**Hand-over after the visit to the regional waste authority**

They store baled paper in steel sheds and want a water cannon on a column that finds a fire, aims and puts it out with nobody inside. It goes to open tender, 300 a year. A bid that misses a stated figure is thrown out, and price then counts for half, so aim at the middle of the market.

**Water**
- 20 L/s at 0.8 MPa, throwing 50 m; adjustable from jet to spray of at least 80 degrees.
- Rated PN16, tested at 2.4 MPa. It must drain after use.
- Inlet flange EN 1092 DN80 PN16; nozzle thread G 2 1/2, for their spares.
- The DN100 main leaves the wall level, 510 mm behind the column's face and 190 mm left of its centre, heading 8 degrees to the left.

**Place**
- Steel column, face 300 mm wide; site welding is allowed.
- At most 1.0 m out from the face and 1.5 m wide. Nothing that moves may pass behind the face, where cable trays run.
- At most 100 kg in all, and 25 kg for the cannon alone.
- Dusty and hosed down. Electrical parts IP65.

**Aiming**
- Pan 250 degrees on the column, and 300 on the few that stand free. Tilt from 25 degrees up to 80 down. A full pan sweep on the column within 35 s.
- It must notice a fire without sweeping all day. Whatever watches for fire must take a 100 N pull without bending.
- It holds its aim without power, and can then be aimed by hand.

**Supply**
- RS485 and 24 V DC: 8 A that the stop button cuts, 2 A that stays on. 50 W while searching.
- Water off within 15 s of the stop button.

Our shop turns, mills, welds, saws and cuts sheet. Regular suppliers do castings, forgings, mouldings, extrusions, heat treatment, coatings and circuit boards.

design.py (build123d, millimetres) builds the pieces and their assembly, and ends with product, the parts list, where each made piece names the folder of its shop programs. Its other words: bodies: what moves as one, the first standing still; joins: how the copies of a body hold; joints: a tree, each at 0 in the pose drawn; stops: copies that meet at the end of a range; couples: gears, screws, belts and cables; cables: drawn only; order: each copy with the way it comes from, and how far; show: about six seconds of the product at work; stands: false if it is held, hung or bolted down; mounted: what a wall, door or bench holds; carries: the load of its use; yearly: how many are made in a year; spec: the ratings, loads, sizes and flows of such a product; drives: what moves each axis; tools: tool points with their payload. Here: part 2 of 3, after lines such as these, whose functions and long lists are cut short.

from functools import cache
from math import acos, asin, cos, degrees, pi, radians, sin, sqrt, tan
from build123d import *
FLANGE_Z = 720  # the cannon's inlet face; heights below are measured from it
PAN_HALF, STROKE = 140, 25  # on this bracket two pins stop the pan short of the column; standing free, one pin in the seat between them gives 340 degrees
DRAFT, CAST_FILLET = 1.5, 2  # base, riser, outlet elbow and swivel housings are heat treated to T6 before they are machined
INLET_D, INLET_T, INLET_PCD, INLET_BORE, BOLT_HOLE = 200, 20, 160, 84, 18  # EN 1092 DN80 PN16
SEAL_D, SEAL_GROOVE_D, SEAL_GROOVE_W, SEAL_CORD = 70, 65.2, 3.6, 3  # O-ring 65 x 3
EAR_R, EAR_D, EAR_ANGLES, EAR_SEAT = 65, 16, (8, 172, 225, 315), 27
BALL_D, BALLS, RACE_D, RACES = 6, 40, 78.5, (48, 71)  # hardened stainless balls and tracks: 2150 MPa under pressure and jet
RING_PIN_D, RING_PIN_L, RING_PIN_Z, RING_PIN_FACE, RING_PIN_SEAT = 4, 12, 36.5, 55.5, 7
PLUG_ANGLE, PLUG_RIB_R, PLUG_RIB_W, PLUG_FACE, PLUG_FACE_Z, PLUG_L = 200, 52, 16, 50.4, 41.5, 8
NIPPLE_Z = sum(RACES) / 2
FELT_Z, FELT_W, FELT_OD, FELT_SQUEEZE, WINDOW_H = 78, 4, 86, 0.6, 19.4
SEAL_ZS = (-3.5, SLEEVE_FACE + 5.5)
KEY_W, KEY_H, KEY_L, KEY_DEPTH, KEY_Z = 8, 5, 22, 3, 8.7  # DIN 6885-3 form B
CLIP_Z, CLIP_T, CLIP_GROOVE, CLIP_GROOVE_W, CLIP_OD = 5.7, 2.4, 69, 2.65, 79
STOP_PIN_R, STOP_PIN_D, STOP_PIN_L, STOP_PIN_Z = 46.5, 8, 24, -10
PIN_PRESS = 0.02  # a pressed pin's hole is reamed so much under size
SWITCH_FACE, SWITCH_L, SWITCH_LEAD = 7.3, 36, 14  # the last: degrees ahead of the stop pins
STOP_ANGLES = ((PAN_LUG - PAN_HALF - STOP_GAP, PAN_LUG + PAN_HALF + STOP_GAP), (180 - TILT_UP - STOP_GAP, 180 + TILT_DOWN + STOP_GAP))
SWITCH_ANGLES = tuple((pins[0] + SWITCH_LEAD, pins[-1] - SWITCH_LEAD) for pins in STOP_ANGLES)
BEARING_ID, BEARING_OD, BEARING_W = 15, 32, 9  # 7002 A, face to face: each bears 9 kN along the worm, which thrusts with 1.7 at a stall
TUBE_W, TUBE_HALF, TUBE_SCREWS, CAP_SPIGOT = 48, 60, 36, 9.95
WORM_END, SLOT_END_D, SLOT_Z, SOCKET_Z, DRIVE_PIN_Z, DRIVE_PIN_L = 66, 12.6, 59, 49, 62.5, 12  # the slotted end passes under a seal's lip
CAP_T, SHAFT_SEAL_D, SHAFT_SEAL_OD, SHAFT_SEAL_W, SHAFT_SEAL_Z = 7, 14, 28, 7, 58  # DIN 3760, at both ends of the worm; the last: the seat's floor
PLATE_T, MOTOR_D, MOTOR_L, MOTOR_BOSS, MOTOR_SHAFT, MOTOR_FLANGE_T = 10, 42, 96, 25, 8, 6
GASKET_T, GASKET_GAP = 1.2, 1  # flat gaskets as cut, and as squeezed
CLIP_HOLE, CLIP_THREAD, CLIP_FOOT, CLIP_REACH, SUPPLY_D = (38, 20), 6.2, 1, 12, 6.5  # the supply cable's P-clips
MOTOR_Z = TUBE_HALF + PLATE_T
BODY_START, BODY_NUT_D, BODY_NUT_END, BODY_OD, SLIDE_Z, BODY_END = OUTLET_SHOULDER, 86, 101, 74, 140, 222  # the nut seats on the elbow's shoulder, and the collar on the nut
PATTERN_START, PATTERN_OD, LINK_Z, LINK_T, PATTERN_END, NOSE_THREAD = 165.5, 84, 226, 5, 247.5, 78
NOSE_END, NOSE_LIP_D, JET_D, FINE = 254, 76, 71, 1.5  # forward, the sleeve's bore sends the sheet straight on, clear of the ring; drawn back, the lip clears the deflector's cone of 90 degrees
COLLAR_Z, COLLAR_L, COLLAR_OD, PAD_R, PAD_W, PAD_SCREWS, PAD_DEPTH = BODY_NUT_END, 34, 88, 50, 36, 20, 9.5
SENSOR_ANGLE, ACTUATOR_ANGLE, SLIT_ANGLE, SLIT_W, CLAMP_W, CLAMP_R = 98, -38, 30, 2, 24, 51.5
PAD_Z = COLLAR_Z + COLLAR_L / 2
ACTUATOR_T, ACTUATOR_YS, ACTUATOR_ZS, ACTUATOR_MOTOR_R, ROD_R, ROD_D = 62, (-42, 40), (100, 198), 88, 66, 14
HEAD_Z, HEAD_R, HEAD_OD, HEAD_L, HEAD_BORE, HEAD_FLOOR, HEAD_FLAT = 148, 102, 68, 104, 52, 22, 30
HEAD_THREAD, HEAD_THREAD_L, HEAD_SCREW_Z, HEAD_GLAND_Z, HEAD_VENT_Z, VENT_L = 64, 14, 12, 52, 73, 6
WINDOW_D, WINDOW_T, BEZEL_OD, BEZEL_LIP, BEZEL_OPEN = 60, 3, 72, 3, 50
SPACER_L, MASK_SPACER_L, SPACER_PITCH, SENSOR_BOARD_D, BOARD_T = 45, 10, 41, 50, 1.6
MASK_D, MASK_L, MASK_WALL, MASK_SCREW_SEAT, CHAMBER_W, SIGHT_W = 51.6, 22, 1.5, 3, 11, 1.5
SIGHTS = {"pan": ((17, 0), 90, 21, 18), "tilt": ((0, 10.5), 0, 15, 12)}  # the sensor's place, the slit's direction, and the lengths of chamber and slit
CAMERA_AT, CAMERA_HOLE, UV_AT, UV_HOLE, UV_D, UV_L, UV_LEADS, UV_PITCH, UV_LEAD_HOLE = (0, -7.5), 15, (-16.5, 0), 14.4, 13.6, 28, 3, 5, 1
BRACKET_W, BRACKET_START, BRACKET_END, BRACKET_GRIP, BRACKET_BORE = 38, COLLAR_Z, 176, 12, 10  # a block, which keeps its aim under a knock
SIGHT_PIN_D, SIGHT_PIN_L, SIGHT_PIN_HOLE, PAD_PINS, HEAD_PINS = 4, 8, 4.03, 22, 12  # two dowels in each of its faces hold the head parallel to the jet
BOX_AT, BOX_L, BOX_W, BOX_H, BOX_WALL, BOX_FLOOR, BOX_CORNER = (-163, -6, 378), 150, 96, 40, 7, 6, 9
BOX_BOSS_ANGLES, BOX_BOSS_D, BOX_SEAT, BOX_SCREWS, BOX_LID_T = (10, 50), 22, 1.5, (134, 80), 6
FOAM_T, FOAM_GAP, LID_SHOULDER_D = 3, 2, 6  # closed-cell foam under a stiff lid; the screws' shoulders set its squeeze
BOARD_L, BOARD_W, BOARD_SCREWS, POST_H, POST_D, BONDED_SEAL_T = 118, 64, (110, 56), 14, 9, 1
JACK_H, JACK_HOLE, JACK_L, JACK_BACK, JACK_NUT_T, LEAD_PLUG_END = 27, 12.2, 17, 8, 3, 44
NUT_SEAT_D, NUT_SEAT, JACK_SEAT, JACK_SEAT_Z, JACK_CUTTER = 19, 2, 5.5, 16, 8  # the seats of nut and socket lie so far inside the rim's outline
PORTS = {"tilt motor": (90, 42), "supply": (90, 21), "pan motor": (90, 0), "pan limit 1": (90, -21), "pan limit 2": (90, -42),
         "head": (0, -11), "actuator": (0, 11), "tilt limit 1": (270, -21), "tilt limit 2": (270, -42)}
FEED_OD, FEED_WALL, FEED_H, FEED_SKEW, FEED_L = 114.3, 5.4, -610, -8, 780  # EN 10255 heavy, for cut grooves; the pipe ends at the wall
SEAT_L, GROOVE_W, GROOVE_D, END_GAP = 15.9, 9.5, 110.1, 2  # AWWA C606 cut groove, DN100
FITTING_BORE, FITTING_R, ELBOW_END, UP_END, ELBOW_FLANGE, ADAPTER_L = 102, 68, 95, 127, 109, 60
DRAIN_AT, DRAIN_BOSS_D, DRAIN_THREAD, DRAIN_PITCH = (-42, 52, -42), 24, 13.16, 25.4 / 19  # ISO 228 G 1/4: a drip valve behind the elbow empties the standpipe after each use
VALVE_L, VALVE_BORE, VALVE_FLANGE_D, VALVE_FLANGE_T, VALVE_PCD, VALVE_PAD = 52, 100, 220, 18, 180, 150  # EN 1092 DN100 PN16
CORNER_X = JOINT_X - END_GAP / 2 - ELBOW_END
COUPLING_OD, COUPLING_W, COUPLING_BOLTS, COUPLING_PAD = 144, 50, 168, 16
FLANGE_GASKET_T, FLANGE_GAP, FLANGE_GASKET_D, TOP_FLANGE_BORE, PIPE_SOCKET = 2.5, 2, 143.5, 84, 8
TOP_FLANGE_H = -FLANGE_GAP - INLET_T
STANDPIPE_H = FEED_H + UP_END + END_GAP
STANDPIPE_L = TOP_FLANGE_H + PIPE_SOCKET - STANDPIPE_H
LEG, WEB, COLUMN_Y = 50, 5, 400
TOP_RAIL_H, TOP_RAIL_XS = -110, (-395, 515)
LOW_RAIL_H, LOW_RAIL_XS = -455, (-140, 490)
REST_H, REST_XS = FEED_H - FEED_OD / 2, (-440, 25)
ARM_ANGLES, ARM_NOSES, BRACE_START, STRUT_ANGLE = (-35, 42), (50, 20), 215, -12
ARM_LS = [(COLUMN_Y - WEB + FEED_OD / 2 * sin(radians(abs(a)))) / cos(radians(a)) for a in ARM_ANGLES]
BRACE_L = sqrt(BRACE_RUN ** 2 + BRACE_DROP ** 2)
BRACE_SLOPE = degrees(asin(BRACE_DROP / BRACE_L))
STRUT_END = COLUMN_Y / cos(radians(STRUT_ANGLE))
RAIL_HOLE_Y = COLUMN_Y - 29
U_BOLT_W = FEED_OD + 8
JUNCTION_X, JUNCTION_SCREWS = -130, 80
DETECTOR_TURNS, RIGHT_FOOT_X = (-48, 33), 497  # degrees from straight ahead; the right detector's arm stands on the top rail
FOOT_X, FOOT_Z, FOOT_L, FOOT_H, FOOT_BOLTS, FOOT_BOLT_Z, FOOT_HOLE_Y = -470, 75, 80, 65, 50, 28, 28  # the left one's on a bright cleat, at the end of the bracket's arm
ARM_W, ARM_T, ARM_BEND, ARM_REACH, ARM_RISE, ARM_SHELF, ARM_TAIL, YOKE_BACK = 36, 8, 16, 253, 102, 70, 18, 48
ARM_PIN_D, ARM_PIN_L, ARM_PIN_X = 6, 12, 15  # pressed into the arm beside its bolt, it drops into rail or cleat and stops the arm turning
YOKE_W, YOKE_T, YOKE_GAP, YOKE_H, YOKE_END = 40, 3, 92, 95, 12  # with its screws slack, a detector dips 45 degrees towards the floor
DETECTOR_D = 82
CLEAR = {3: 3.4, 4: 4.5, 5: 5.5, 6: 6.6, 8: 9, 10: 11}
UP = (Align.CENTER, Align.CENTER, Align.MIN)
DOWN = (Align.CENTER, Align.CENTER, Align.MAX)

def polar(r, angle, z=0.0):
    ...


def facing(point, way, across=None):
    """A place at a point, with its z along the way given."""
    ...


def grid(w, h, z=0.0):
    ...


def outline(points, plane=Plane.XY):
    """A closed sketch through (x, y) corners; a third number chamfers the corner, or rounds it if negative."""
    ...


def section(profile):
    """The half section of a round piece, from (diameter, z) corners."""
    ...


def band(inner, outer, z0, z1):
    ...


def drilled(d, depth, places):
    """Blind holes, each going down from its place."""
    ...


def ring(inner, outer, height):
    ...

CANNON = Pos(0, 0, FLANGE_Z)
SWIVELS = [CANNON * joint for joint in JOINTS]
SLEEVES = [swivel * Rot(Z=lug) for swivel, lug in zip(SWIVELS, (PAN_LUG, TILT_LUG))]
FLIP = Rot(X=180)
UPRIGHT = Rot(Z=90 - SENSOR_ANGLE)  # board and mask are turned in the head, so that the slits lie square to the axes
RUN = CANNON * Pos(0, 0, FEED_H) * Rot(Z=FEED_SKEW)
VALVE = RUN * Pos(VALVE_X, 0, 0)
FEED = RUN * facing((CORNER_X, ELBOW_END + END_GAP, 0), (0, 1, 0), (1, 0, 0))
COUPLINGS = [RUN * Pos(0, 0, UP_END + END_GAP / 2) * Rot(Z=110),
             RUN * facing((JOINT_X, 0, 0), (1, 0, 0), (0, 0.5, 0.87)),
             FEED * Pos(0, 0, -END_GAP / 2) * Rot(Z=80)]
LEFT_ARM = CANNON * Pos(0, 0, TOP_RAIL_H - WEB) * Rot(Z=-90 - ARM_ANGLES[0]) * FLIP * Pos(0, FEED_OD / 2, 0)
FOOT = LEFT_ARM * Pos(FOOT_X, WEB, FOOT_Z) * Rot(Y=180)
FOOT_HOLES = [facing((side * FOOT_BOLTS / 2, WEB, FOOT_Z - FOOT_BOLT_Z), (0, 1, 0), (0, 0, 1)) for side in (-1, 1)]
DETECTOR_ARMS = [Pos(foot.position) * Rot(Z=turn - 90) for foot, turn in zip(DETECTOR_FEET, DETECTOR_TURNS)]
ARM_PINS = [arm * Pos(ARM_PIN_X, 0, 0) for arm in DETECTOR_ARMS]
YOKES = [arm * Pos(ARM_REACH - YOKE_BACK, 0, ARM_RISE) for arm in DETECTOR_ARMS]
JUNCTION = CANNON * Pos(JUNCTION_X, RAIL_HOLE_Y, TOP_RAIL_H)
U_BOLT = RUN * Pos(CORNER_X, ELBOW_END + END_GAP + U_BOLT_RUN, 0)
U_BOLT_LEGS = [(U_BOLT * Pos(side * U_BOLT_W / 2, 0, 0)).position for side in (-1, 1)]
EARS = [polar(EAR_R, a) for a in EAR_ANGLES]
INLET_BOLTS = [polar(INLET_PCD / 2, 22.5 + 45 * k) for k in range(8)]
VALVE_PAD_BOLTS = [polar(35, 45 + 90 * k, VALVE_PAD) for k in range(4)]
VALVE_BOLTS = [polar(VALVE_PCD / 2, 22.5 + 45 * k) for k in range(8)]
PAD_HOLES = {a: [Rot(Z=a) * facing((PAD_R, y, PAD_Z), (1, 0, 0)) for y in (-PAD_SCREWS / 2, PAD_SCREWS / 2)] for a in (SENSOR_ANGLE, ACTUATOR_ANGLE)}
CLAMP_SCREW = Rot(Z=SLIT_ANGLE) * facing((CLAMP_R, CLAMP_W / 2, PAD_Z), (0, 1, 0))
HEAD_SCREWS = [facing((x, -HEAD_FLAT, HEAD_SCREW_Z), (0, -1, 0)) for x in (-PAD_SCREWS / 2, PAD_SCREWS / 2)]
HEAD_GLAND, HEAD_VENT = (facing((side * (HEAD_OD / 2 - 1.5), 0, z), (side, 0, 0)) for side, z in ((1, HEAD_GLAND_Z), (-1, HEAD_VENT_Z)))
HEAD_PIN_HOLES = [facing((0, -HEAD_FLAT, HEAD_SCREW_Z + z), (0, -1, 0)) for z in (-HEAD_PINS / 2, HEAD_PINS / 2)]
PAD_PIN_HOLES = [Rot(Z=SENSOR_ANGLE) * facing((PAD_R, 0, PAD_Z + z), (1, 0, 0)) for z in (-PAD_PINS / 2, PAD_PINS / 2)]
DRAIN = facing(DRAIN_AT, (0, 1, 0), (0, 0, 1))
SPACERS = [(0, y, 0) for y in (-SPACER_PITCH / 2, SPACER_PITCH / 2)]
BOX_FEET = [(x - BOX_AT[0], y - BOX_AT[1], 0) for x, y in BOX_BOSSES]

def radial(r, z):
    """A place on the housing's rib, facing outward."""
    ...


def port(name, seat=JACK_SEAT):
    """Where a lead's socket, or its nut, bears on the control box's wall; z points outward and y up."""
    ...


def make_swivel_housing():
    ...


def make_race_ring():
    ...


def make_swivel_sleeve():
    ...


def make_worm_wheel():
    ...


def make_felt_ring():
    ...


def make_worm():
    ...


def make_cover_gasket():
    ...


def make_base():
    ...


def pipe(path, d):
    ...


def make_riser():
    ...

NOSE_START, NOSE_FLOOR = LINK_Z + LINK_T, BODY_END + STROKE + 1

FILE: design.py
NOSE_OUTSIDE = [(PATTERN_OD + 1, NOSE_START, 0.5), (PATTERN_OD + 1, NOSE_FLOOR + 1), (NOSE_LIP_D, NOSE_END)]
NOSE_INSIDE = [(JET_D + 1, NOSE_END), (JET_D, NOSE_END - 0.5), (JET_D, NOSE_FLOOR), (NOSE_THREAD, NOSE_FLOOR), (NOSE_THREAD, NOSE_START, 0.5)]
NOSE_RELIEF = (NOSE_THREAD + 0.6, NOSE_FLOOR - 4, NOSE_FLOOR)


def make_nose_ring():
    with BuildPart() as part:
        revolve(section(NOSE_OUTSIDE + NOSE_INSIDE), Axis.Z)
        revolve(band(SEAL_D, *NOSE_RELIEF), Axis.Z, mode=Mode.SUBTRACT)
    return part.part


def make_link_plate():
    hub, eye = PATTERN_OD / 2 + 1, 11
    swing = degrees(acos((hub - eye) / ROD_R))
    x, y, _ = polar(eye, swing)
    with BuildPart() as part:
        with BuildSketch():
            Circle(hub)
            Polygon(*[p[:2] for p in (polar(hub, -swing), (ROD_R + x, -y), (ROD_R + x, y), polar(hub, swing))], align=None)
            with Locations((ROD_R, 0)):
                Circle(eye)
            Circle(NOSE_THREAD / 2 + 0.15, mode=Mode.SUBTRACT)
            with Locations((ROD_R, 0)):
                Circle(CLEAR[6] / 2, mode=Mode.SUBTRACT)
        extrude(amount=LINK_T)
    return part.part


def collar_face():
    with BuildSketch() as sketch:
        Circle(COLLAR_OD / 2)
        for angle, reach, width in ((SENSOR_ANGLE, PAD_R, PAD_W), (ACTUATOR_ANGLE, PAD_R, PAD_W), (SLIT_ANGLE, CLAMP_R + 8, CLAMP_W)):
            with Locations(polar(reach / 2, angle)):
                RectangleRounded(reach, width, 1.5, rotation=angle)
        fillet([v for v in sketch.vertices() if abs(Vector(v).length - COLLAR_OD / 2) < 0.01 and abs(v.Y) > 0.01], 6.5)
    return sketch.sketch


def make_collar():
    with BuildPart() as part:
        with Locations((0, 0, COLLAR_Z)):
            add(extrude(collar_face(), COLLAR_L, mode=Mode.PRIVATE))
        Hole(BODY_OD / 2 + 0.02)
        with Locations((0, 0, COLLAR_Z)):
            Cone(BODY_OD / 2 + 0.72, BODY_OD / 2 + 0.02, 0.7, align=UP, mode=Mode.SUBTRACT)
        with Locations(Rot(Z=SLIT_ANGLE) * Pos(0, 0, PAD_Z)):
            Box(COLLAR_OD, SLIT_W, COLLAR_L, align=(Align.MIN, Align.CENTER, Align.CENTER), mode=Mode.SUBTRACT)
        drilled(CLEAR[6], CLAMP_W / 2, [CLAMP_SCREW])
        drilled(6, CLAMP_W, [CLAMP_SCREW])
        drilled(5, PAD_DEPTH, [*PAD_HOLES[SENSOR_ANGLE], *PAD_HOLES[ACTUATOR_ANGLE]])
        drilled(SIGHT_PIN_HOLE, SIGHT_PIN_L / 2 + 1, PAD_PIN_HOLES)
    return part.part


# ================================================================ sensor head
BRACKET_TOP = HEAD_R - HEAD_FLAT
BRACKET_HOLES = {side: [facing((x, y, z), (0, side, 0)) for x in (-PAD_SCREWS / 2, PAD_SCREWS / 2)] for side, y, z in ((1, BRACKET_TOP, PAD_Z), (-1, PAD_R, HEAD_Z + HEAD_SCREW_Z))}
BRACKET_PINS = {side: [facing((0, y, z + end * pitch / 2), (0, side, 0)) for end in (-1, 1)]
                for side, y, z, pitch in ((1, BRACKET_TOP, HEAD_Z + HEAD_SCREW_Z, HEAD_PINS), (-1, PAD_R, PAD_Z, PAD_PINS))}


def make_sensor_bracket():
    with BuildPart() as part:
        with BuildSketch(Plane.XZ.offset(-PAD_R)):
            with Locations((0, (BRACKET_START + BRACKET_END) / 2)):
                RectangleRounded(BRACKET_W, BRACKET_END - BRACKET_START, 4)
        extrude(amount=PAD_R - BRACKET_TOP)
        with Locations(*BRACKET_HOLES[1], *BRACKET_HOLES[-1]):
            CounterBoreHole(CLEAR[5] / 2, BRACKET_BORE / 2, BRACKET_TOP - PAD_R - BRACKET_GRIP)
        drilled(SIGHT_PIN_D - PIN_PRESS, SIGHT_PIN_L / 2, [*BRACKET_PINS[1], *BRACKET_PINS[-1]])
    return part.part


HEAD_OUTSIDE = [(HEAD_OD, 0, 3), (HEAD_OD, HEAD_L - HEAD_THREAD_L, 0.5), (HEAD_THREAD, HEAD_L - HEAD_THREAD_L), (HEAD_THREAD, HEAD_L, 1)]
HEAD_INSIDE = [(HEAD_BORE, HEAD_L, 0.5), (HEAD_BORE, HEAD_FLOOR)]
HEAD_FLAT_L = BRACKET_END - HEAD_Z + 2


def make_sensor_housing():
    with BuildPart() as part:
        revolve(section([(0, 0), *HEAD_OUTSIDE, *HEAD_INSIDE, (0, HEAD_FLOOR)]), Axis.Z)
        with Locations((0, -HEAD_FLAT, 0)):
            Box(HEAD_OD, 10, HEAD_FLAT_L, align=(Align.CENTER, Align.MAX, Align.MIN), mode=Mode.SUBTRACT)
        drilled(5, 10, HEAD_SCREWS)
        drilled(SIGHT_PIN_HOLE, SIGHT_PIN_L / 2 + 1, HEAD_PIN_HOLES)
        with Locations(HEAD_GLAND, HEAD_VENT):
            Cylinder(10, 3, align=UP, mode=Mode.SUBTRACT)
        drilled(12, 10, [HEAD_GLAND, HEAD_VENT])
        drilled(3, 7, [UPRIGHT * Pos(x, y, HEAD_FLOOR) for x, y, _ in SPACERS])
    return part.part


def make_slit_mask():
    with BuildPart() as part:
        revolve(section([(0, 0), (MASK_D, 0, 0.5), (MASK_D, MASK_L, 0.5), (0, MASK_L)]), Axis.Z)
        for at, angle, chamber, slit in SIGHTS.values():
            for length, width, depth in ((chamber, CHAMBER_W, MASK_L - MASK_WALL), (slit, SIGHT_W, MASK_L)):
                with BuildSketch():
                    with Locations(at):
                        SlotOverall(length, width, rotation=angle)
                extrude(amount=depth, mode=Mode.SUBTRACT)
        drilled(CAMERA_HOLE, MASK_L, [(*CAMERA_AT, MASK_L)])
        drilled(UV_HOLE, MASK_L, [(*UV_AT, MASK_L)])
        with Locations(*[(x, y, MASK_L) for x, y, _ in SPACERS]):
            CounterBoreHole(CLEAR[3] / 2, 3, MASK_SCREW_SEAT)
    return part.part


BEZEL_FLOOR = HEAD_L + GASKET_GAP + WINDOW_T
BEZEL_START = HEAD_L - HEAD_THREAD_L + 4
BEZEL_OUTSIDE = [(BEZEL_OD, BEZEL_START, 1), (BEZEL_OD, BEZEL_FLOOR + BEZEL_LIP, 2)]
BEZEL_INSIDE = [(BEZEL_OPEN + 3, BEZEL_FLOOR + BEZEL_LIP), (BEZEL_OPEN, BEZEL_FLOOR + BEZEL_LIP - 1.5), (BEZEL_OPEN, BEZEL_FLOOR), (WINDOW_D + 0.3, BEZEL_FLOOR),
                (WINDOW_D + 0.3, HEAD_L + 0.6), (HEAD_THREAD, HEAD_L + 0.6), (HEAD_THREAD, BEZEL_START, 0.5)]
BEZEL_RELIEF = (HEAD_THREAD + 0.6, HEAD_L - 2.4, HEAD_L + 0.6)


def make_bezel():
    with BuildPart() as part:
        revolve(section(BEZEL_OUTSIDE + BEZEL_INSIDE), Axis.Z)
        revolve(band(WINDOW_D, *BEZEL_RELIEF), Axis.Z, mode=Mode.SUBTRACT)
    return part.part


def make_window_gasket():
    return ring(HEAD_BORE + 1, WINDOW_D, GASKET_T)


def make_sensor_board():
    with BuildPart() as part:
        Cylinder(SENSOR_BOARD_D / 2, BOARD_T, align=UP)
        with Locations(*SPACERS):
            Hole(1.6)
        with Locations(UV_AT):
            with GridLocations(UV_PITCH, 0, 2, 1):
                Hole(UV_LEAD_HOLE / 2)
    return part.part


# ================================================================ control box
def box_face(inset=0.0, z=0.0):
    with BuildSketch(Plane.XY.offset(z)) as sketch:
        RectangleRounded(BOX_L - 2 * inset, BOX_W - 2 * inset, max(BOX_CORNER - inset, 4))
    return sketch.sketch


def box_block(stock=0.0):
    return extrude(box_face(-stock * tan(radians(DRAFT)), BOX_H + stock), -BOX_H - 2 * stock, taper=DRAFT, mode=Mode.PRIVATE)


def box_casting(stock=0.0):
    """The box as it is cast, parted at its rim; stock is left on the rim, the posts and the underside."""
    with BuildPart() as room:
        extrude(box_face(BOX_WALL - stock * tan(radians(DRAFT)), BOX_H + stock), BOX_FLOOR - BOX_H - stock, taper=DRAFT)
        fillet(room.edges().group_by(Axis.Z)[0], 2.5)
    with BuildPart() as part:
        add(box_block(stock))
        add(room.part, mode=Mode.SUBTRACT)
        with Locations(*grid(*BOX_SCREWS, BOX_FLOOR - 1)):
            Cone(6.6, 5.5 - stock * 0.03, BOX_H + stock - BOX_FLOOR + 1, align=UP)
        with Locations(*grid(*BOARD_SCREWS, BOX_FLOOR - 1)):
            Cone(POST_D / 2 + 0.5, POST_D / 2 - 1 - stock * 0.15, POST_H + stock - BOX_FLOOR + 1, align=UP)
    return part.part


def jack_seat(way):
    """The ends of the flat that the sockets of one wall seal on, as the middle of the cutter that mills it."""
    alongs = [along for faces, along in PORTS.values() if faces == way]
    reach = (BOX_W if way % 180 else BOX_L) / 2 - JACK_SEAT - JACK_CUTTER / 2
    return [Vector(reach, along, JACK_SEAT_Z).rotate(Axis.Z, way) for along in (min(alongs) - 10, max(alongs) + 10)]


def make_control_box():
    with BuildPart() as part:
        add(box_casting())
        drilled(4, 10, grid(*BOX_SCREWS, BOX_H))
        drilled(3, 8, grid(*BOARD_SCREWS, POST_H))
        with Locations(*[(x, y, BOX_FLOOR) for x, y, _ in BOX_FEET]):
            CounterBoreHole(CLEAR[6] / 2, 6, BOX_SEAT)
        with BuildSketch(Plane.XY.offset(JACK_SEAT_Z)):
            for a, b in map(jack_seat, (0, 90, 270)):
                SlotCenterPoint(tuple((a + b) / 2)[:2], tuple(b)[:2], JACK_CUTTER)
        extrude(amount=BOX_H, mode=Mode.SUBTRACT)
        with Locations(*[port(name, NUT_SEAT) for name in PORTS]):
            Cylinder(NUT_SEAT_D / 2, 2 * NUT_SEAT, align=UP, mode=Mode.SUBTRACT)
        drilled(JACK_HOLE, BOX_WALL, [port(name, NUT_SEAT) for name in PORTS])
    return part.part


def make_box_gasket():
    with BuildPart() as part:
        with BuildSketch():
            add(box_face())
            add(box_face(BOX_WALL), mode=Mode.SUBTRACT)
            with Locations(*grid(*BOX_SCREWS)):
                Circle(6.5)
                Circle(CLEAR[LID_SHOULDER_D] / 2, mode=Mode.SUBTRACT)
        extrude(amount=FOAM_T)
    return part.part


def make_box_lid():
    with BuildPart() as part:
        extrude(box_face(), BOX_LID_T)
        with Locations(*grid(*BOX_SCREWS)):
            Hole(CLEAR[LID_SHOULDER_D] / 2)
    return part.part


def make_control_board():
    with BuildPart() as part:
        Box(BOARD_L, BOARD_W, BOARD_T, align=UP)
        with Locations(*grid(*BOARD_SCREWS)):
            Hole(1.6)
    return part.part


# ================================================================ standpipe, feed pipe and bracket
def grooved_pipe(length):
    """DN100 pipe from z = 0, with a coupling's groove at that end."""
    with BuildPart() as part:
        revolve(band(FEED_OD - 2 * FEED_WALL, FEED_OD, 0, length), Axis.Z)
        revolve(band(GROOVE_D, FEED_OD + 1, SEAT_L, SEAT_L + GROOVE_W), Axis.Z, mode=Mode.SUBTRACT)
    return part.part


def make_standpipe():
    return grooved_pipe(STANDPIPE_L)


def make_feed_pipe():
    return grooved_pipe(FEED_L)


TOP_FLANGE_INSIDE = [(FEED_OD + 0.7, 0, 0.5), (FEED_OD + 0.7, PIPE_SOCKET), (TOP_FLANGE_BORE, PIPE_SOCKET)]


def make_top_flange():
    with BuildPart() as part:
        revolve(section([(TOP_FLANGE_BORE, INLET_T), (INLET_D, INLET_T), (INLET_D, 0), *TOP_FLANGE_INSIDE]), Axis.Z)
        with Locations(*INLET_BOLTS):
            Hole(BOLT_HOLE / 2)
    return part.part


def make_flange_gasket():
    return ring(INLET_BORE + 5, FLANGE_GASKET_D, FLANGE_GASKET_T)


def angle_bar(x0, x1, mitre=(0, 0), bevel=0, holes=(), side_holes=()):
    """Angle along x with its heel on the axis: the flat leg on +y, the upright one on +z."""
    with BuildPart() as part:
        extrude(outline([(0, 0), (LEG, 0), (LEG, WEB), (WEB, WEB), (WEB, LEG), (0, LEG)], Plane.YZ.offset(x0 - 2 * LEG)), x1 - x0 + 4 * LEG, dir=(1, 0, 0))
        for x, turn, keep in ((x0, mitre[0], Keep.TOP), (x1, mitre[1], Keep.BOTTOM)):
            split(bisect_by=Plane((x, 0, 0), z_dir=(1, -tan(radians(turn)), -tan(radians(bevel)))), keep=keep)
        for x, y, d in holes:
            with Locations((x, y, 0)):
                Hole(d / 2)
        for x, z, d in side_holes:
            drilled(d, WEB, [facing((x, WEB, z), (0, 1, 0))])
    return part.part


TOP_RAIL_HOLES = [(RIGHT_FOOT_X, COLUMN_Y - RAIL_HOLE_Y, CLEAR[10]), (ARM_PINS[1].position.X, COLUMN_Y - ARM_PINS[1].position.Y, CLEAR[6])] + [(JUNCTION_X + s * JUNCTION_SCREWS / 2, COLUMN_Y - RAIL_HOLE_Y, CLEAR[5]) for s in (-1, 1)]
BARS = {
    "Top rail": dict(x0=TOP_RAIL_XS[0], x1=TOP_RAIL_XS[1], holes=TOP_RAIL_HOLES),
    "Lower rail": dict(x0=LOW_RAIL_XS[0], x1=LOW_RAIL_XS[1]),
    "Pipe rest": dict(x0=REST_XS[0], x1=REST_XS[1], holes=[(p.X, COLUMN_Y - p.Y, CLEAR[8]) for p in U_BOLT_LEGS]),
    "Left arm": dict(x0=2 * WEB - ARM_LS[0], x1=ARM_NOSES[0], side_holes=[(FOOT_X + s * FOOT_BOLTS / 2, FOOT_BOLT_Z, CLEAR[8]) for s in (-1, 1)]),
    "Right arm": dict(x0=-ARM_NOSES[1], x1=ARM_LS[1], mitre=(0, ARM_ANGLES[1])),
    "Brace": dict(x0=0, x1=BRACE_L, bevel=BRACE_SLOPE - 90),
    "Strut": dict(x0=-STRUT_END, x1=-FEED_OD / 2, mitre=(STRUT_ANGLE, 0)),
}
RAIL = lambda height: CANNON * Pos(0, COLUMN_Y, height) * FLIP
RIGHT_ARM = CANNON * Pos(0, 0, TOP_RAIL_H - WEB) * Rot(Z=90 - ARM_ANGLES[1]) * FLIP * Pos(0, FEED_OD / 2, 0)
BRACE = RIGHT_ARM * Pos(BRACE_START, WEB, WEB) * Rot(Y=-BRACE_SLOPE)
STRUT = CANNON * Pos(0, 0, LOW_RAIL_H + LEG) * Rot(Z=-90 - STRUT_ANGLE) * FLIP


def make_top_rail():
    return angle_bar(**BARS["Top rail"])


def make_lower_rail():
    return angle_bar(**BARS["Lower rail"])


def make_pipe_rest():
    return angle_bar(**BARS["Pipe rest"])


def make_left_arm():
    return angle_bar(**BARS["Left arm"])


def make_right_arm():
    return angle_bar(**BARS["Right arm"])


def make_brace():
    return angle_bar(**BARS["Brace"])


def make_strut():
    return angle_bar(**BARS["Strut"])


def make_arm_foot():
    with BuildPart() as part:
        extrude(outline([(0, 0), (LEG, 0), (LEG, WEB), (WEB, WEB), (WEB, FOOT_H), (0, FOOT_H)], Plane.YZ), FOOT_L / 2, both=True)
        drilled(CLEAR[10], WEB, [(0, FOOT_HOLE_Y, WEB)])
        drilled(CLEAR[6], WEB, [Pos(0, FOOT_HOLE_Y, WEB) * Rot(Z=DETECTOR_TURNS[0] + ARM_ANGLES[0] - 180) * Pos(ARM_PIN_X, 0, 0)])  # for the arm's pin
        drilled(CLEAR[8], WEB, FOOT_HOLES)
    return part.part


def bent_strip(points, thickness, radius, width, plane):
    """A strip bent along the middle line given, with that inside radius."""
    with BuildPart() as part:
        with BuildLine(plane) as line:
            FilletPolyline(*points, radius=radius + thickness / 2)
        path = line.wire()
        with BuildSketch(Plane(path @ 0, x_dir=plane.z_dir, z_dir=path % 0)):
            Rectangle(width, thickness)
        sweep(path=path)
    return part.part


ARM_LINE = [(-ARM_TAIL, ARM_T / 2), (ARM_REACH - ARM_T / 2, ARM_T / 2), (ARM_REACH - ARM_T / 2, ARM_RISE - ARM_T / 2), (ARM_REACH - ARM_SHELF, ARM_RISE - ARM_T / 2)]
YOKE_SIDE = YOKE_GAP / 2 + YOKE_T / 2
YOKE_LINE = [(-YOKE_SIDE, YOKE_H + YOKE_END), (-YOKE_SIDE, YOKE_T / 2), (YOKE_SIDE, YOKE_T / 2), (YOKE_SIDE, YOKE_H + YOKE_END)]


def make_detector_arm():
    with BuildPart() as part:
        add(bent_strip(ARM_LINE, ARM_T, ARM_BEND, ARM_W, Plane.XZ))
        drilled(CLEAR[10], ARM_T, [(0, 0, ARM_T)])
        drilled(ARM_PIN_D - PIN_PRESS, ARM_T, [(ARM_PIN_X, 0, ARM_T)])
        drilled(CLEAR[8], ARM_T, [(ARM_REACH - YOKE_BACK, 0, ARM_RISE)])
    return part.part


def make_yoke():
    with BuildPart() as part:
        add(bent_strip(YOKE_LINE, YOKE_T, YOKE_T, YOKE_W, Plane.YZ))
        fillet(part.edges().filter_by(Axis.Y).group_by(Axis.Z)[-1], YOKE_END)
        Hole(CLEAR[8] / 2)
        with Locations(facing((0, 0, YOKE_H), (0, 1, 0))):
            Hole(CLEAR[6] / 2)
    return part.part


# ================================================================ bought parts
CAP_HEADS = {3: (5.5, 2.5), 4: (7, 3), 5: (8.5, 4), 6: (10, 5)}  # head and key
HEXAGONS = {8: (13, 5.3, 6.8), 10: (16, 6.4, 8.4), 16: (24, 10, 14.8)}  # across flats, bolt's head, nut


def hexagon(flats, z0, z1, mode=Mode.ADD):
    with BuildSketch(Plane.XY.offset(z0)) as sketch:
        RegularPolygon(flats / 2, 6, major_radius=False)
    extrude(sketch.sketch, z1 - z0, mode=mode)


def hex_head(flats, height):
    hexagon(flats, 0, height)
    revolve(section([(0, 0), (flats, 0), (1.2 * flats, 0.06 * flats), (1.2 * flats, height - 0.06 * flats), (flats, height), (0, height)]), Axis.Z, mode=Mode.INTERSECT)


@cache
def cap_screw(d, length):
    head, key = CAP_HEADS[d]
    with BuildPart() as part:
        revolve(section([(0, -length), (d, -length, 0.1 * d), (d, 0), (head, 0), (head, d, 0.08 * d), (0, d)]), Axis.Z)
        hexagon(key, 0.45 * d, d, Mode.SUBTRACT)
    return part.part


@cache
def hex_bolt(d, length):
    with BuildPart() as part:
        hex_head(*HEXAGONS[d][:2])
        revolve(section([(0, -length), (d, -length, 0.6), (d, 0), (0, 0)]), Axis.Z)
    return part.part


@cache
def hex_nut(d):
    with BuildPart() as part:
        hex_head(HEXAGONS[d][0], HEXAGONS[d][2])
        Hole(d / 2)
    return part.part


def set_screw(d, length):
    with BuildPart() as part:
        revolve(section([(0, -length), (d, -length, 0.6), (d, 0), (0, 0)]), Axis.Z)
        hexagon(d / 2, -0.39 * length, 0, Mode.SUBTRACT)
    return part.part


def dowel(d, length):
    with BuildPart() as part:
        revolve(section([(0, 0), (d, 0, d / 10), (d, length, d / 10), (0, length)]), Axis.Z)
    return part.part


def make_stop_pin():
    with BuildPart() as part:
        add(dowel(STOP_PIN_D, STOP_PIN_L))
        drilled(4.2, 8, [(0, 0, STOP_PIN_L)])  # M5, for a puller
    return part.part


def make_lid_screw():
    shoulder = BOX_LID_T + FOAM_GAP
    with BuildPart() as part:
        revolve(section([(0, -shoulder - 8), (4, -shoulder - 8, 0.4), (4, -shoulder), (LID_SHOULDER_D, -shoulder), (LID_SHOULDER_D, 0), (10, 0), (10, 4.5, 0.4), (0, 4.5)]), Axis.Z)
        hexagon(3, 2, 4.5, Mode.SUBTRACT)
    return part.part


def bearing_ring(face):
    """The ring of an angular contact bearing with that bore or outside."""
    with BuildPart() as part:
        revolve(section([(face, 0), (24, 0), (24, 3), (21, BEARING_W - 3), (21, BEARING_W), (face, BEARING_W)]), Axis.Z)
    return part.part


def make_shaft_seal():
    """Its back is on z = 0; the lip is drawn free, inside the shaft."""
    with BuildPart() as part:
        revolve(section([(SHAFT_SEAL_D + 1, 0), (SHAFT_SEAL_OD + 0.2, 0, 0.5), (SHAFT_SEAL_OD + 0.2, -SHAFT_SEAL_W), (SHAFT_SEAL_OD - 3, -SHAFT_SEAL_W), (SHAFT_SEAL_OD - 3, -1.5),
                         (SHAFT_SEAL_D + 4, -1.5), (SHAFT_SEAL_D + 4, -6), (SHAFT_SEAL_D + 1, -6), (SHAFT_SEAL_D - 0.6, -5)]), Axis.Z)
    return part.part


def make_drive_pin():
    with BuildPart() as part:  # as fitted; free, it is 3.4 across
        revolve(section([(1.8, 0), (3, 0, 0.3), (3, DRIVE_PIN_L, 0.3), (1.8, DRIVE_PIN_L)]), Axis.Z)
        Box(3, 0.3, DRIVE_PIN_L, align=(Align.MIN, Align.CENTER, Align.MIN), mode=Mode.SUBTRACT)
    return part.part


def o_ring(bore, cord):
    with BuildPart() as part:
        Torus((bore + cord) / 2, cord / 2)
    return part.part


def make_dome_nut():
    with BuildPart() as part:
        hex_head(13, 6.4)
        revolve(section([(0, 6.4), (12.3, 6.4), (12.3, 16, -6), (0, 16)]), Axis.Z)
        Cylinder(4, 9.6, align=UP, mode=Mode.SUBTRACT)
    return part.part


def make_ball():
    with BuildPart() as part:
        Sphere(BALL_D / 2)
    return part.part


def make_key():
    with BuildPart() as part:
        Box(KEY_H, KEY_W - 0.02, KEY_L, align=(Align.MIN, Align.CENTER, Align.MIN))
    return part.part


def make_retaining_ring():
    """Two turns of flat wire, with a crimp from one to the other."""
    wire, half = CLIP_T / 2 - 0.05, 6
    with BuildPart() as part:
        for z in (0, CLIP_T - wire):
            revolve(band(CLIP_GROOVE, CLIP_OD, z, z + wire), Axis.Z)
        Box(CLIP_OD, 2 * half, 3 * CLIP_T, align=(Align.MAX, Align.CENTER, Align.CENTER), mode=Mode.SUBTRACT)
        ends = part.faces().filter_by(Axis.Y).sort_by(Axis.Z)
        loft([max(ends[:2], key=lambda face: face.center().Y), min(ends[2:], key=lambda face: face.center().Y)], ruled=True)
    return part.part


CLIP_EYE = facing((CLIP_REACH, 0, SUPPLY_D / 2 + CLIP_FOOT), (0, 1, 0))


def make_cable_clip():
    with BuildPart() as part:
        with BuildSketch():
            with Locations(((CLIP_REACH - 5) / 2, 0)):
                RectangleRounded(CLIP_REACH + 5, 10, 2)
            Circle(CLEAR[4] / 2, mode=Mode.SUBTRACT)
        extrude(amount=CLIP_FOOT)
        with Locations(CLIP_EYE):
            Cylinder(SUPPLY_D / 2 + CLIP_FOOT - 0.1, 10)
            Cylinder(SUPPLY_D / 2, 10, mode=Mode.SUBTRACT)
    return part.part


def make_ball_plug():
    with BuildPart() as part:
        revolve(section([(0, -PLUG_L), (8, -PLUG_L, 0.5), (8, 0), (12, 0), (12, 3, 0.4), (0, 3)]), Axis.Z)
        hexagon(4, -2, 3, Mode.SUBTRACT)
    return part.part


def make_grease_nipple():
    with BuildPart() as part:
        hexagon(7, 0, 3)
        revolve(section([(0, -5.5), (6, -5.5, 0.5), (6, 0), (6, 3), (4.5, 5), (6.5, 7.5, -2), (4, 10), (0, 10)]), Axis.Z)
    return part.part


def make_gland():
    with BuildPart() as part:
        hexagon(15, 0, 3.5)
        revolve(section([(0, -8), (12, -8), (12, 5.5), (16.7, 5.5, 0.5), (16.7, 16), (15.9, 19, -3), (12, 22), (0, 22)]), Axis.Z)
        Hole(3.5)
    return part.part


def make_vent_plug():
    with BuildPart() as part:
        hexagon(17, 0, 3)
        revolve(section([(0, -VENT_L), (12, -VENT_L, 0.6), (12, 3), (16, 3), (16, 8, -2), (0, 8)]), Axis.Z)
    return part.part


def make_panel_socket():
    """It bears on the wall's inside at z = 0, on the seal in its flange."""
    with BuildPart() as part:
        hexagon(16, -3, 0)
        revolve(section([(0, -JACK_BACK), (11, -JACK_BACK, 0.5), (11, -3), (12, -3), (12, JACK_L, 0.5), (0, JACK_L)]), Axis.Z)
        drilled(8.4, 8, [(0, 0, JACK_L)])
        with Locations((0, 4, JACK_L)):  # key
            Box(1.4, 1.6, 8, align=DOWN)
    return part.part


def make_socket_nut():
    with BuildPart() as part:
        hex_head(15, JACK_NUT_T)
        Hole(6)
    return part.part


def make_lead_plug():
    """Drawn on its socket's axis, as it is screwed home."""
    with BuildPart() as part:
        revolve(section([(0, JACK_L - 7), (8.2, JACK_L - 7, 0.4), (8.2, JACK_L), (12, JACK_L), (12, JACK_L - 7), (15, JACK_L - 7, 0.5), (15, JACK_L + 5, 0.5),
                         (12, JACK_L + 5), (12, LEAD_PLUG_END - 10), (8, LEAD_PLUG_END), (0, LEAD_PLUG_END)]), Axis.Z)
        with Locations((0, 4, JACK_L)):  # keyway
            Box(1.6, 1.8, 8, align=DOWN, mode=Mode.SUBTRACT)
    return part.part


def make_limit_switch():
    with BuildPart() as part:
        revolve(section([(0, 0), (8, 0, 0.5), (8, SWITCH_L - 4), (6, SWITCH_L - 4), (5, SWITCH_L), (0, SWITCH_L)]), Axis.Z)
    return part.part


def make_gearmotor():
    with BuildPart() as part:
        with BuildSketch():
            RectangleRounded(TUBE_W - 2, TUBE_W - 2, 4)
            with Locations(*grid(TUBE_SCREWS, TUBE_SCREWS)):
                Circle(CLEAR[5] / 2, mode=Mode.SUBTRACT)
        extrude(amount=MOTOR_FLANGE_T)
        revolve(section([(0, -2), (MOTOR_BOSS - 0.05, -2, 0.3), (MOTOR_BOSS - 0.05, 0), (MOTOR_D, 0), (MOTOR_D, 36, 0.5), (MOTOR_D - 2, 36), (MOTOR_D - 2, MOTOR_L - 12, 1),
                         (MOTOR_D - 8, MOTOR_L - 12), (MOTOR_D - 8, MOTOR_L, 2), (0, MOTOR_L)]), Axis.Z)
        drilled(MOTOR_SHAFT + 0.06, 22, [(0, 0, 20)])
    return part.part

def make_motor_shaft():
    with BuildPart() as part:
        revolve(section([(0, -18), (MOTOR_SHAFT, -18, 0.5), (MOTOR_SHAFT, 19.95), (0, 19.95)]), Axis.Z)
        with Locations(facing((0, 0, DRIVE_PIN_Z - MOTOR_Z), (0, 1, 0))):
            Hole(1.5)
    return part.part


ACTUATOR_SEAT = PAD_R + 32  # where its screws bear
ACTUATOR_LEAD = (ACTUATOR_MOTOR_R + 8, ACTUATOR_YS[1] + 16, ACTUATOR_ZS[0] + 16)
ROD_NUT_Z = ACTUATOR_ZS[1] - 22


def make_nozzle_actuator():
    with BuildPart() as part:
        with BuildSketch(Plane.XY.offset(ACTUATOR_ZS[0])):
            with Locations((PAD_R + ACTUATOR_T / 2, sum(ACTUATOR_YS) / 2)):
                RectangleRounded(ACTUATOR_T, ACTUATOR_YS[1] - ACTUATOR_YS[0], 9)
        extrude(amount=ACTUATOR_ZS[1] - ACTUATOR_ZS[0])
        fillet(part.edges().filter_by(Axis.Z, reverse=True), 3)
        with Locations(*[(PAD_R + ACTUATOR_T, y, PAD_Z + 42) for y in (-24, -6, 12)]):  # ribs
            Box(5, 4, 56)
        with Locations((ACTUATOR_MOTOR_R, ACTUATOR_YS[0] + 25, ACTUATOR_ZS[0])):  # motor
            Cylinder(21, 66, align=DOWN)
        fillet(part.edges().group_by(Axis.Z)[0], 4)
        with Locations(facing(ACTUATOR_LEAD, (0, -1, 0))):
            Cylinder(7, 18, align=UP)
        with Locations((ROD_R, 0, ACTUATOR_ZS[1])):
            Cylinder(ROD_D / 2 + 0.05, 14, align=DOWN, mode=Mode.SUBTRACT)
        drilled(ROD_D + 4.1, STROKE + 8.1, [(ROD_R, 0, ROD_NUT_Z + 8.05)])
        with Locations(*[facing((PAD_R + ACTUATOR_T + 3, y, PAD_Z), (1, 0, 0)) for y in (-PAD_SCREWS / 2, PAD_SCREWS / 2)]):
            CounterBoreHole(CLEAR[5] / 2, 5, PAD_R + ACTUATOR_T + 3 - ACTUATOR_SEAT)
    return part.part


def make_actuator_rod():
    with BuildPart() as part:
        revolve(section([(0, ROD_NUT_Z), (ROD_D + 4, ROD_NUT_Z), (ROD_D + 4, ROD_NUT_Z + 8), (ROD_D, ROD_NUT_Z + 8), (ROD_D, LINK_Z, 0.5), (0, LINK_Z)]), Axis.Z)
        drilled(6, 15, [(0, 0, LINK_Z)])
    return part.part


def spacer(length):
    with BuildPart() as part:
        hexagon(5.5, 0, length)
        Cylinder(1.5, 6, align=DOWN)
        drilled(3, 7, [(0, 0, length)])
    return part.part


def make_uv_tube():
    """It stands on its two leads, and looks along +z."""
    with BuildPart() as part:
        revolve(section([(0, UV_LEADS), (UV_D, UV_LEADS, -1.5), (UV_D, UV_LEADS + UV_L, -0.8), (0, UV_LEADS + UV_L)]), Axis.Z)
        with GridLocations(UV_PITCH, 0, 2, 1):
            with Locations((0, 0, UV_LEADS)):
                Cylinder(0.4, UV_LEADS + BOARD_T + 1, align=DOWN)
    return part.part


def make_window():
    with BuildPart() as part:
        Cylinder(WINDOW_D / 2, WINDOW_T, align=UP)
    return part.part


def make_camera():
    with BuildPart() as part:
        Box(16, 16, 8, align=UP)
        revolve(section([(0, 8), (12, 8), (12, 15), (14, 15), (14, 21, 0.7), (0, 21)]), Axis.Z)
    return part.part


def fitting_line(reach_x, reach_z):
    with BuildLine() as line:
        FilletPolyline((-reach_x, 0, 0), (0, 0, 0), (0, 0, reach_z), radius=FITTING_R)
    return line.wire()


def fitting_bend(reach_x, reach_z):
    """A quarter bend round the origin: one end on -x, the other on +z, which is grooved."""
    with BuildPart() as part:
        add(pipe(fitting_line(reach_x, reach_z), FEED_OD))
        add(pipe(fitting_line(reach_x, reach_z), FITTING_BORE), mode=Mode.SUBTRACT)
        revolve(band(GROOVE_D, FEED_OD + 1, reach_z - SEAT_L - GROOVE_W, reach_z - SEAT_L), Axis.Z, mode=Mode.SUBTRACT)
    return part.part


def pipe_flange():
    """A DN100 PN16 flange, its face on z = 0."""
    with BuildPart() as part:
        revolve(section([(FITTING_BORE, 0), (VALVE_FLANGE_D, 0, 1), (VALVE_FLANGE_D, VALVE_FLANGE_T, -2), (FEED_OD + 8, VALVE_FLANGE_T), (FEED_OD - 1, VALVE_FLANGE_T + 5), (FITTING_BORE, VALVE_FLANGE_T + 5)]), Axis.Z)
        with Locations(*VALVE_BOLTS):
            Hole(BOLT_HOLE / 2)
    return part.part


def make_grooved_elbow():
    end = facing((-ELBOW_END, 0, 0), (1, 0, 0))
    with BuildPart() as part:
        add(fitting_bend(ELBOW_END, ELBOW_END))
        revolve(end * band(GROOVE_D, FEED_OD + 1, SEAT_L, SEAT_L + GROOVE_W), Axis(end), mode=Mode.SUBTRACT)
    return part.part


def make_flanged_elbow():
    with BuildPart() as part:
        add(fitting_bend(ELBOW_FLANGE, UP_END))
        with Locations(facing((-ELBOW_FLANGE, 0, 0), (1, 0, 0), (0, 0, 1))):
            add(pipe_flange())
        with Locations(DRAIN):
            Cylinder(DRAIN_BOSS_D / 2, DRAIN_AT[1] - 10, align=DOWN)
        add(pipe(fitting_line(ELBOW_FLANGE, UP_END), FITTING_BORE), mode=Mode.SUBTRACT)
        drilled(DRAIN_THREAD, 13, [DRAIN])
        drilled(11, DRAIN_AT[1], [DRAIN])
    return part.part


def make_drip_valve():
    """As it is under pressure, with its ball on the seat."""
    with BuildPart() as part:
        hexagon(17, 0, 10)
        revolve(section([(0, -10), (DRAIN_THREAD, -10, 0.8), (DRAIN_THREAD, 10), (16, 10), (16, 24, 1), (0, 24)]), Axis.Z)
        drilled(6, 8, [(0, 0, 24), Pos(0, 0, -10) * FLIP])
    return part.part


def make_flange_adapter():
    with BuildPart() as part:
        add(pipe_flange())
        revolve(band(FITTING_BORE, FEED_OD, VALVE_FLANGE_T, ADAPTER_L), Axis.Z)
        revolve(band(GROOVE_D, FEED_OD + 1, ADAPTER_L - SEAT_L - GROOVE_W, ADAPTER_L - SEAT_L), Axis.Z, mode=Mode.SUBTRACT)
    return part.part


def make_coupling_half():
    key, half = SEAT_L + END_GAP / 2, COUPLING_W / 2
    with BuildPart() as part:
        revolve(section([(0, -half), (FEED_OD + 14, -half, -2), (FEED_OD + 16, -key - 1), (COUPLING_OD, 2 - key, -4), (COUPLING_OD, key - 2, -4), (FEED_OD + 16, key + 1), (FEED_OD + 14, half, -2), (0, half)]), Axis.Z)
        with BuildSketch(Plane.XZ):
            SlotCenterToCenter(COUPLING_BOLTS, 28)
        extrude(amount=-COUPLING_PAD)
        revolve(section([(0, -half), (GROOVE_D, -half), (GROOVE_D, -key), (FEED_OD + 0.4, -key), (FEED_OD + 0.4, -14), (FEED_OD + 16, -14), (FEED_OD + 16, 14),
                         (FEED_OD + 0.4, 14), (FEED_OD + 0.4, key), (GROOVE_D, key), (GROOVE_D, half), (0, half)]), Axis.Z, mode=Mode.SUBTRACT)
        split(bisect_by=Plane.ZX.offset(1))
        drilled(CLEAR[10], COUPLING_PAD, [facing((s * COUPLING_BOLTS / 2, COUPLING_PAD, 0), (0, 1, 0)) for s in (-1, 1)])
    return part.part


def make_coupling_gasket():
    with BuildPart() as part:
        revolve(band(FEED_OD - 1.6, FEED_OD + 17.6, -13.9, 13.9), Axis.Z)
    return part.part


def make_valve_body():
    with BuildPart() as part:
        Cylinder(80, VALVE_L, rotation=(0, 90, 0))
        revolve(section([(0, -92), (32, -92, -3), (36, -70), (36, VALVE_PAD - 12, -4), (90, VALVE_PAD - 12), (90, VALVE_PAD), (0, VALVE_PAD)]), Axis.Z)  # ISO 5211 F07 pad
        drilled(CLEAR[8], 12, VALVE_PAD_BOLTS)
        Cylinder(VALVE_BORE / 2 + 12, VALVE_L, rotation=(0, 90, 0), mode=Mode.SUBTRACT)
        drilled(16.1, VALVE_PAD + 82, [(0, 0, VALVE_PAD)])
    return part.part


def make_valve_seat():
    with BuildPart() as part:
        Cylinder(VALVE_BORE / 2 + 12, VALVE_L + 1.6, rotation=(0, 90, 0))
        Cylinder(VALVE_BORE / 2 - 0.3, VALVE_L + 2, rotation=(0, 90, 0), mode=Mode.SUBTRACT)
        Hole(8)
    return part.part


def make_valve_disc():
    with BuildPart() as part:
        Sphere(VALVE_BORE / 2)
        Box(9, VALVE_BORE, VALVE_BORE + 2, mode=Mode.INTERSECT)
        with Locations((0, 0, -81.95)):
            Cylinder(8, VALVE_PAD + 81.95, align=UP)
        with Locations((0, 0, VALVE_PAD)):
            Box(11, 11, 18, align=UP)
    return part.part


VALVE_MOTOR_AT, VALVE_MOTOR_D = (-82, 12, VALVE_PAD + 62), 132
VALVE_LEAD = (0, 75, VALVE_PAD + 50)


def make_valve_gearbox():
    with BuildPart() as part:
        with Locations((0, 0, VALVE_PAD)):
            Cylinder(45, 22, align=UP)
        with BuildSketch(Plane.XY.offset(VALVE_PAD + 22)):
            with Locations((0, -22)):
                RectangleRounded(66, 164, 10)
        extrude(amount=40)
        with Locations((54, -72, VALVE_PAD + 26)):  # signal switch box
            Box(56, 58, 36)
        fillet(part.edges().filter_by(Axis.Z).group_by(Axis.X)[-1], 5)
        with Locations(facing(VALVE_LEAD, (0, -1, 0))):
            Cylinder(8, 16, align=UP)
        drilled(8, 16, [Pos(p) * FLIP for p in VALVE_PAD_BOLTS])
        drilled(26.1, 30.05, [(0, 0, VALVE_PAD + 30.05)])
    return part.part


def make_valve_output():
    with BuildPart() as part:
        with Locations((0, 0, VALVE_PAD + 0.05)):
            Cylinder(13, 29.95, align=UP)
            Box(11.04, 11.04, 19, align=UP, mode=Mode.SUBTRACT)
    return part.part


def make_valve_motor():
    with BuildPart() as part:
        revolve(section([(0, -22), (76, -22, -10), (84, 0), (VALVE_MOTOR_D, 0, -3), (VALVE_MOTOR_D, 20, -2), (VALVE_MOTOR_D - 16, 20), (VALVE_MOTOR_D - 22, 92, -18), (0, 92)]), Axis.Z)
        with PolarLocations(VALVE_MOTOR_D / 2 - 8, 4, 45):  # cover screws
            Cylinder(4.5, 5, align=DOWN)
        with Locations(facing((-VALVE_MOTOR_D / 2 + 12, 28, 10), (-1, 0, 0))):  # handwheel
            Cylinder(7, 26, align=UP)
            with Locations((0, 0, 22)):
                Cylinder(34, 4)
                Torus(36, 5)
    return part.part


def make_u_bolt():
    with BuildPart() as part:
        with BuildLine(Plane.XZ) as line:
            Line((-U_BOLT_W / 2, -FEED_OD / 2 - 18), (-U_BOLT_W / 2, 0))
            ThreePointArc((-U_BOLT_W / 2, 0), (0, U_BOLT_W / 2), (U_BOLT_W / 2, 0))
            Line((U_BOLT_W / 2, 0), (U_BOLT_W / 2, -FEED_OD / 2 - 18))
        add(pipe(line.wire(), 8))
    return part.part


DETECTOR_LEAD = (0, -DETECTOR_D / 2 - 22, 42)  # the gland passes the yoke's cheek as the detector dips


def make_detector():
    """Looks along +z; it hangs in the yoke on y."""
    with BuildPart() as part:
        revolve(section([(0, -62), (DETECTOR_D, -62, -8), (DETECTOR_D, 52), (DETECTOR_D + 10, 52, 1), (DETECTOR_D + 10, 82, 3), (62, 82), (58, 76), (0, 76)]), Axis.Z)
        Cylinder(12, YOKE_GAP, rotation=(90, 0, 0))
        with Locations(facing(DETECTOR_LEAD, (0, 1, 0))):
            Cylinder(8, 36, align=UP)
        with Locations((0, 0, 76)):  # sensor windows
            with PolarLocations(16, 3):
                Cylinder(8, 2, align=DOWN, mode=Mode.SUBTRACT)
        drilled(6, 13, [facing((0, s * YOKE_GAP / 2, 0), (0, s, 0)) for s in (-1, 1)])
    return part.part


JUNCTION_LEADS = {"left": facing((-76, 0, 22), (-1, 0, 0)), "right": facing((76, 0, 22), (1, 0, 0)), "valve": facing((-25, -44, 22), (0, -1, 0)), "cannon": facing((25, -44, 22), (0, -1, 0))}


def make_junction_box():
    with BuildPart() as part:
        with BuildSketch():
            RectangleRounded(120, 56, 6)
        extrude(amount=44)
        fillet(part.edges().group_by(Axis.Z)[-1], 3)
        with Locations(*JUNCTION_LEADS.values()):
            Cylinder(8, 18, align=DOWN)
        with Locations((0, 0, 44)):  # socket for the cable from the wall cabinet
            Cylinder(13, 16, align=UP)
        drilled(20, 12, [(0, 0, 60)])
        drilled(5, 10, [facing((s * JUNCTION_SCREWS / 2, 0, 0), (0, 0, -1)) for s in (-1, 1)])
    return part.part


DETECTORS = [yoke * facing((0, 0, YOKE_H), (1, 0, 0), (0, 0, -1)) for yoke in YOKES]
BALL_ANGLES = [PLUG_ANGLE + k * 360 / BALLS for k in range(BALLS)]
SQUEEZED = Pos(0, 0, (GASKET_GAP - GASKET_T) / 2)

if __name__ == "__main__":
    housing, sleeve, wheel, worm, ball = make_swivel_housing(), make_swivel_sleeve(), make_worm_wheel(), make_worm(), make_ball()
    seal, switch, cover_gasket = o_ring(SEAL_GROOVE_D - 0.2, SEAL_CORD), make_limit_switch(), make_cover_gasket()
    panel_socket, socket_nut, lead_plug = make_panel_socket(), make_socket_nut(), make_lead_plug()
    inner_ring, outer_ring = bearing_ring(BEARING_ID), bearing_ring(BEARING_OD)
    coupling_half, washer_16 = make_coupling_half(), ring(17, 30, 3)
    assembly = Compound(children=[
        RAIL(TOP_RAIL_H) * make_top_rail(),  # Top rail-1
        RAIL(LOW_RAIL_H) * make_lower_rail(),  # Lower rail-1
        RAIL(REST_H) * make_pipe_rest(),  # Pipe rest-1
        LEFT_ARM * make_left_arm(),  # Left arm-1
        RIGHT_ARM * make_right_arm(),  # Right arm-1
        BRACE * make_brace(),  # Brace-1
        STRUT * make_strut(),  # Strut-1
        CANNON * Pos(0, 0, STANDPIPE_H) * make_standpipe(),  # Standpipe-1
        CANNON * Pos(0, 0, TOP_FLANGE_H) * make_top_flange(),  # Top flange-1
        FEED * make_feed_pipe(),  # Feed pipe-1
        RUN * make_flanged_elbow(),  # Flanged elbow-1
        RUN * DRAIN * make_drip_valve(),  # Drip valve-1
        RUN * facing((CORNER_X, 0, 0), (0, 1, 0), (-1, 0, 0)) * make_grooved_elbow(),  # Grooved elbow-1
        VALVE * facing((-VALVE_L / 2, 0, 0), (-1, 0, 0), (0, 0, 1)) * make_flange_adapter(),  # Flange adapter-1
        *[at * Rot(Z=turn) * coupling_half for at in COUPLINGS for turn in (0, 180)],  # Coupling half
        *[at * make_coupling_gasket() for at in COUPLINGS],  # Coupling gasket
        *[at * facing((s * COUPLING_BOLTS / 2, COUPLING_PAD, 0), (0, 1, 0), (0, 0, 1)) * hex_bolt(10, 45) for at in COUPLINGS for s in (-1, 1)],  # Coupling bolt
        *[at * facing((s * COUPLING_BOLTS / 2, -COUPLING_PAD, 0), (0, -1, 0), (0, 0, 1)) * hex_nut(10) for at in COUPLINGS for s in (-1, 1)],  # Coupling nut
        VALVE * make_valve_body(),  # Valve body-1
        VALVE * make_valve_seat(),  # Valve seat-1
        VALVE * make_valve_disc(),  # Valve disc-1
        VALVE * make_valve_gearbox(),  # Valve gearbox-1
        *[VALVE * Pos(x, y, z - 12) * FLIP * hex_bolt(8, 25) for x, y, z in VALVE_PAD_BOLTS],  # Pad bolt
        VALVE * make_valve_output(),  # Valve output-1
        VALVE * Pos(VALVE_MOTOR_AT) * make_valve_motor(),  # Valve motor-1
        *[VALVE * facing((-VALVE_L / 2 - VALVE_FLANGE_T, 0, 0), (-1, 0, 0), (0, 0, 1)) * Pos(p) * hex_bolt(16, 110) for p in VALVE_BOLTS],  # Valve bolt
        *[VALVE * facing((VALVE_L / 2 + VALVE_FLANGE_T, 0, 0), (1, 0, 0), (0, 0, 1)) * Pos(p) * hex_nut(16) for p in VALVE_BOLTS],  # Valve nut
        U_BOLT * make_u_bolt(),  # U-bolt-1
        *[Pos(p.X, p.Y, FLANGE_Z + REST_H - WEB) * FLIP * hex_nut(8) for p in U_BOLT_LEGS],  # U-bolt nut
        JUNCTION * make_junction_box(),  # Junction box-1
        *[JUNCTION * Pos(s * JUNCTION_SCREWS / 2, 0, -WEB) * FLIP * cap_screw(5, 12) for s in (-1, 1)],  # Junction screw
        FOOT * make_arm_foot(),  # Arm foot-1
        *[FOOT * at * hex_bolt(8, 20) for at in FOOT_HOLES],  # Foot bolt
        *[FOOT * at * Pos(0, 0, -2 * WEB) * FLIP * hex_nut(8) for at in FOOT_HOLES],  # Foot nut
        *[at * make_detector_arm() for at in DETECTOR_ARMS],  # Detector arm
        *[at * Pos(0, 0, ARM_T) * hex_bolt(10, 25) for at in DETECTOR_ARMS],  # Arm bolt
        *[at * Pos(0, 0, -WEB) * FLIP * hex_nut(10) for at in DETECTOR_ARMS],  # Arm nut
        *[at * Pos(0, 0, ARM_T - ARM_PIN_L) * dowel(ARM_PIN_D, ARM_PIN_L) for at in ARM_PINS],  # Arm pin
        *[at * make_yoke() for at in YOKES],  # Yoke
        *[at * Pos(0, 0, YOKE_T) * hex_bolt(8, 20) for at in YOKES],  # Yoke bolt
        *[at * Pos(0, 0, -ARM_T) * FLIP * hex_nut(8) for at in YOKES],  # Yoke nut
        *[at * make_detector() for at in DETECTORS],  # Flame detector
        *[at * facing((0, s * (YOKE_GAP / 2 + YOKE_T), 0), (0, s, 0)) * cap_screw(6, 12) for at in DETECTORS for s in (-1, 1)],  # Detector screw

        CANNON * Pos(0, 0, -(FLANGE_GAP + FLANGE_GASKET_T) / 2) * make_flange_gasket(),  # Flange gasket-1
        CANNON * make_base(),  # Base-1
        *[CANNON * Pos(x, y, INLET_T) * washer_16 for x, y, _ in INLET_BOLTS],  # Flange washer
        *[CANNON * Pos(x, y, INLET_T + 3) * hex_bolt(16, 65) for x, y, _ in INLET_BOLTS],  # Flange bolt
        *[CANNON * Pos(x, y, TOP_FLANGE_H) * FLIP * hex_nut(16) for x, y, _ in INLET_BOLTS],  # Flange nut
        CANNON * make_riser(),  # Riser-1
        *[at * Pos(polar(STOP_PIN_R, a, STOP_PIN_Z)) * make_stop_pin() for at, pins in zip(SWIVELS, STOP_ANGLES) for a in pins],  # Stop pin
        *[at * Pos(polar(STOP_PIN_R, a, SWITCH_FACE)) * FLIP * switch for at, angles in zip(SWIVELS, SWITCH_ANGLES) for a in angles],  # Limit switch

        *[at * housing for at in SWIVELS],  # Swivel housing
        *[at * Pos(x, y, EAR_SEAT) * cap_screw(6, 35) for at in SWIVELS for x, y, _ in EARS],  # Housing screw
        *[at * Rot(Z=PLUG_ANGLE) * make_race_ring() for at in SWIVELS],  # Race ring
        *[at * radial(RING_PIN_FACE - RING_PIN_L, RING_PIN_Z) * dowel(RING_PIN_D, RING_PIN_L) for at in SWIVELS],  # Ring pin
        *[at * Pos(polar(RACE_D / 2, a, z)) * ball for at in SWIVELS for z in RACES for a in BALL_ANGLES],  # Ball
        *[at * radial(PLUG_FACE, z) * make_ball_plug() for at in SWIVELS for z in RACES],  # Ball plug
        *[at * radial(PLUG_FACE, NIPPLE_Z) * make_grease_nipple() for at in SWIVELS],  # Grease nipple
        *[at * Pos(0, 0, FELT_Z) * make_felt_ring() for at in SWIVELS],  # Felt ring
        *[at * sleeve for at in SLEEVES],  # Swivel sleeve
        *[at * Pos(0, 0, z) * seal for at in SLEEVES for z in SEAL_ZS],  # Sleeve seal
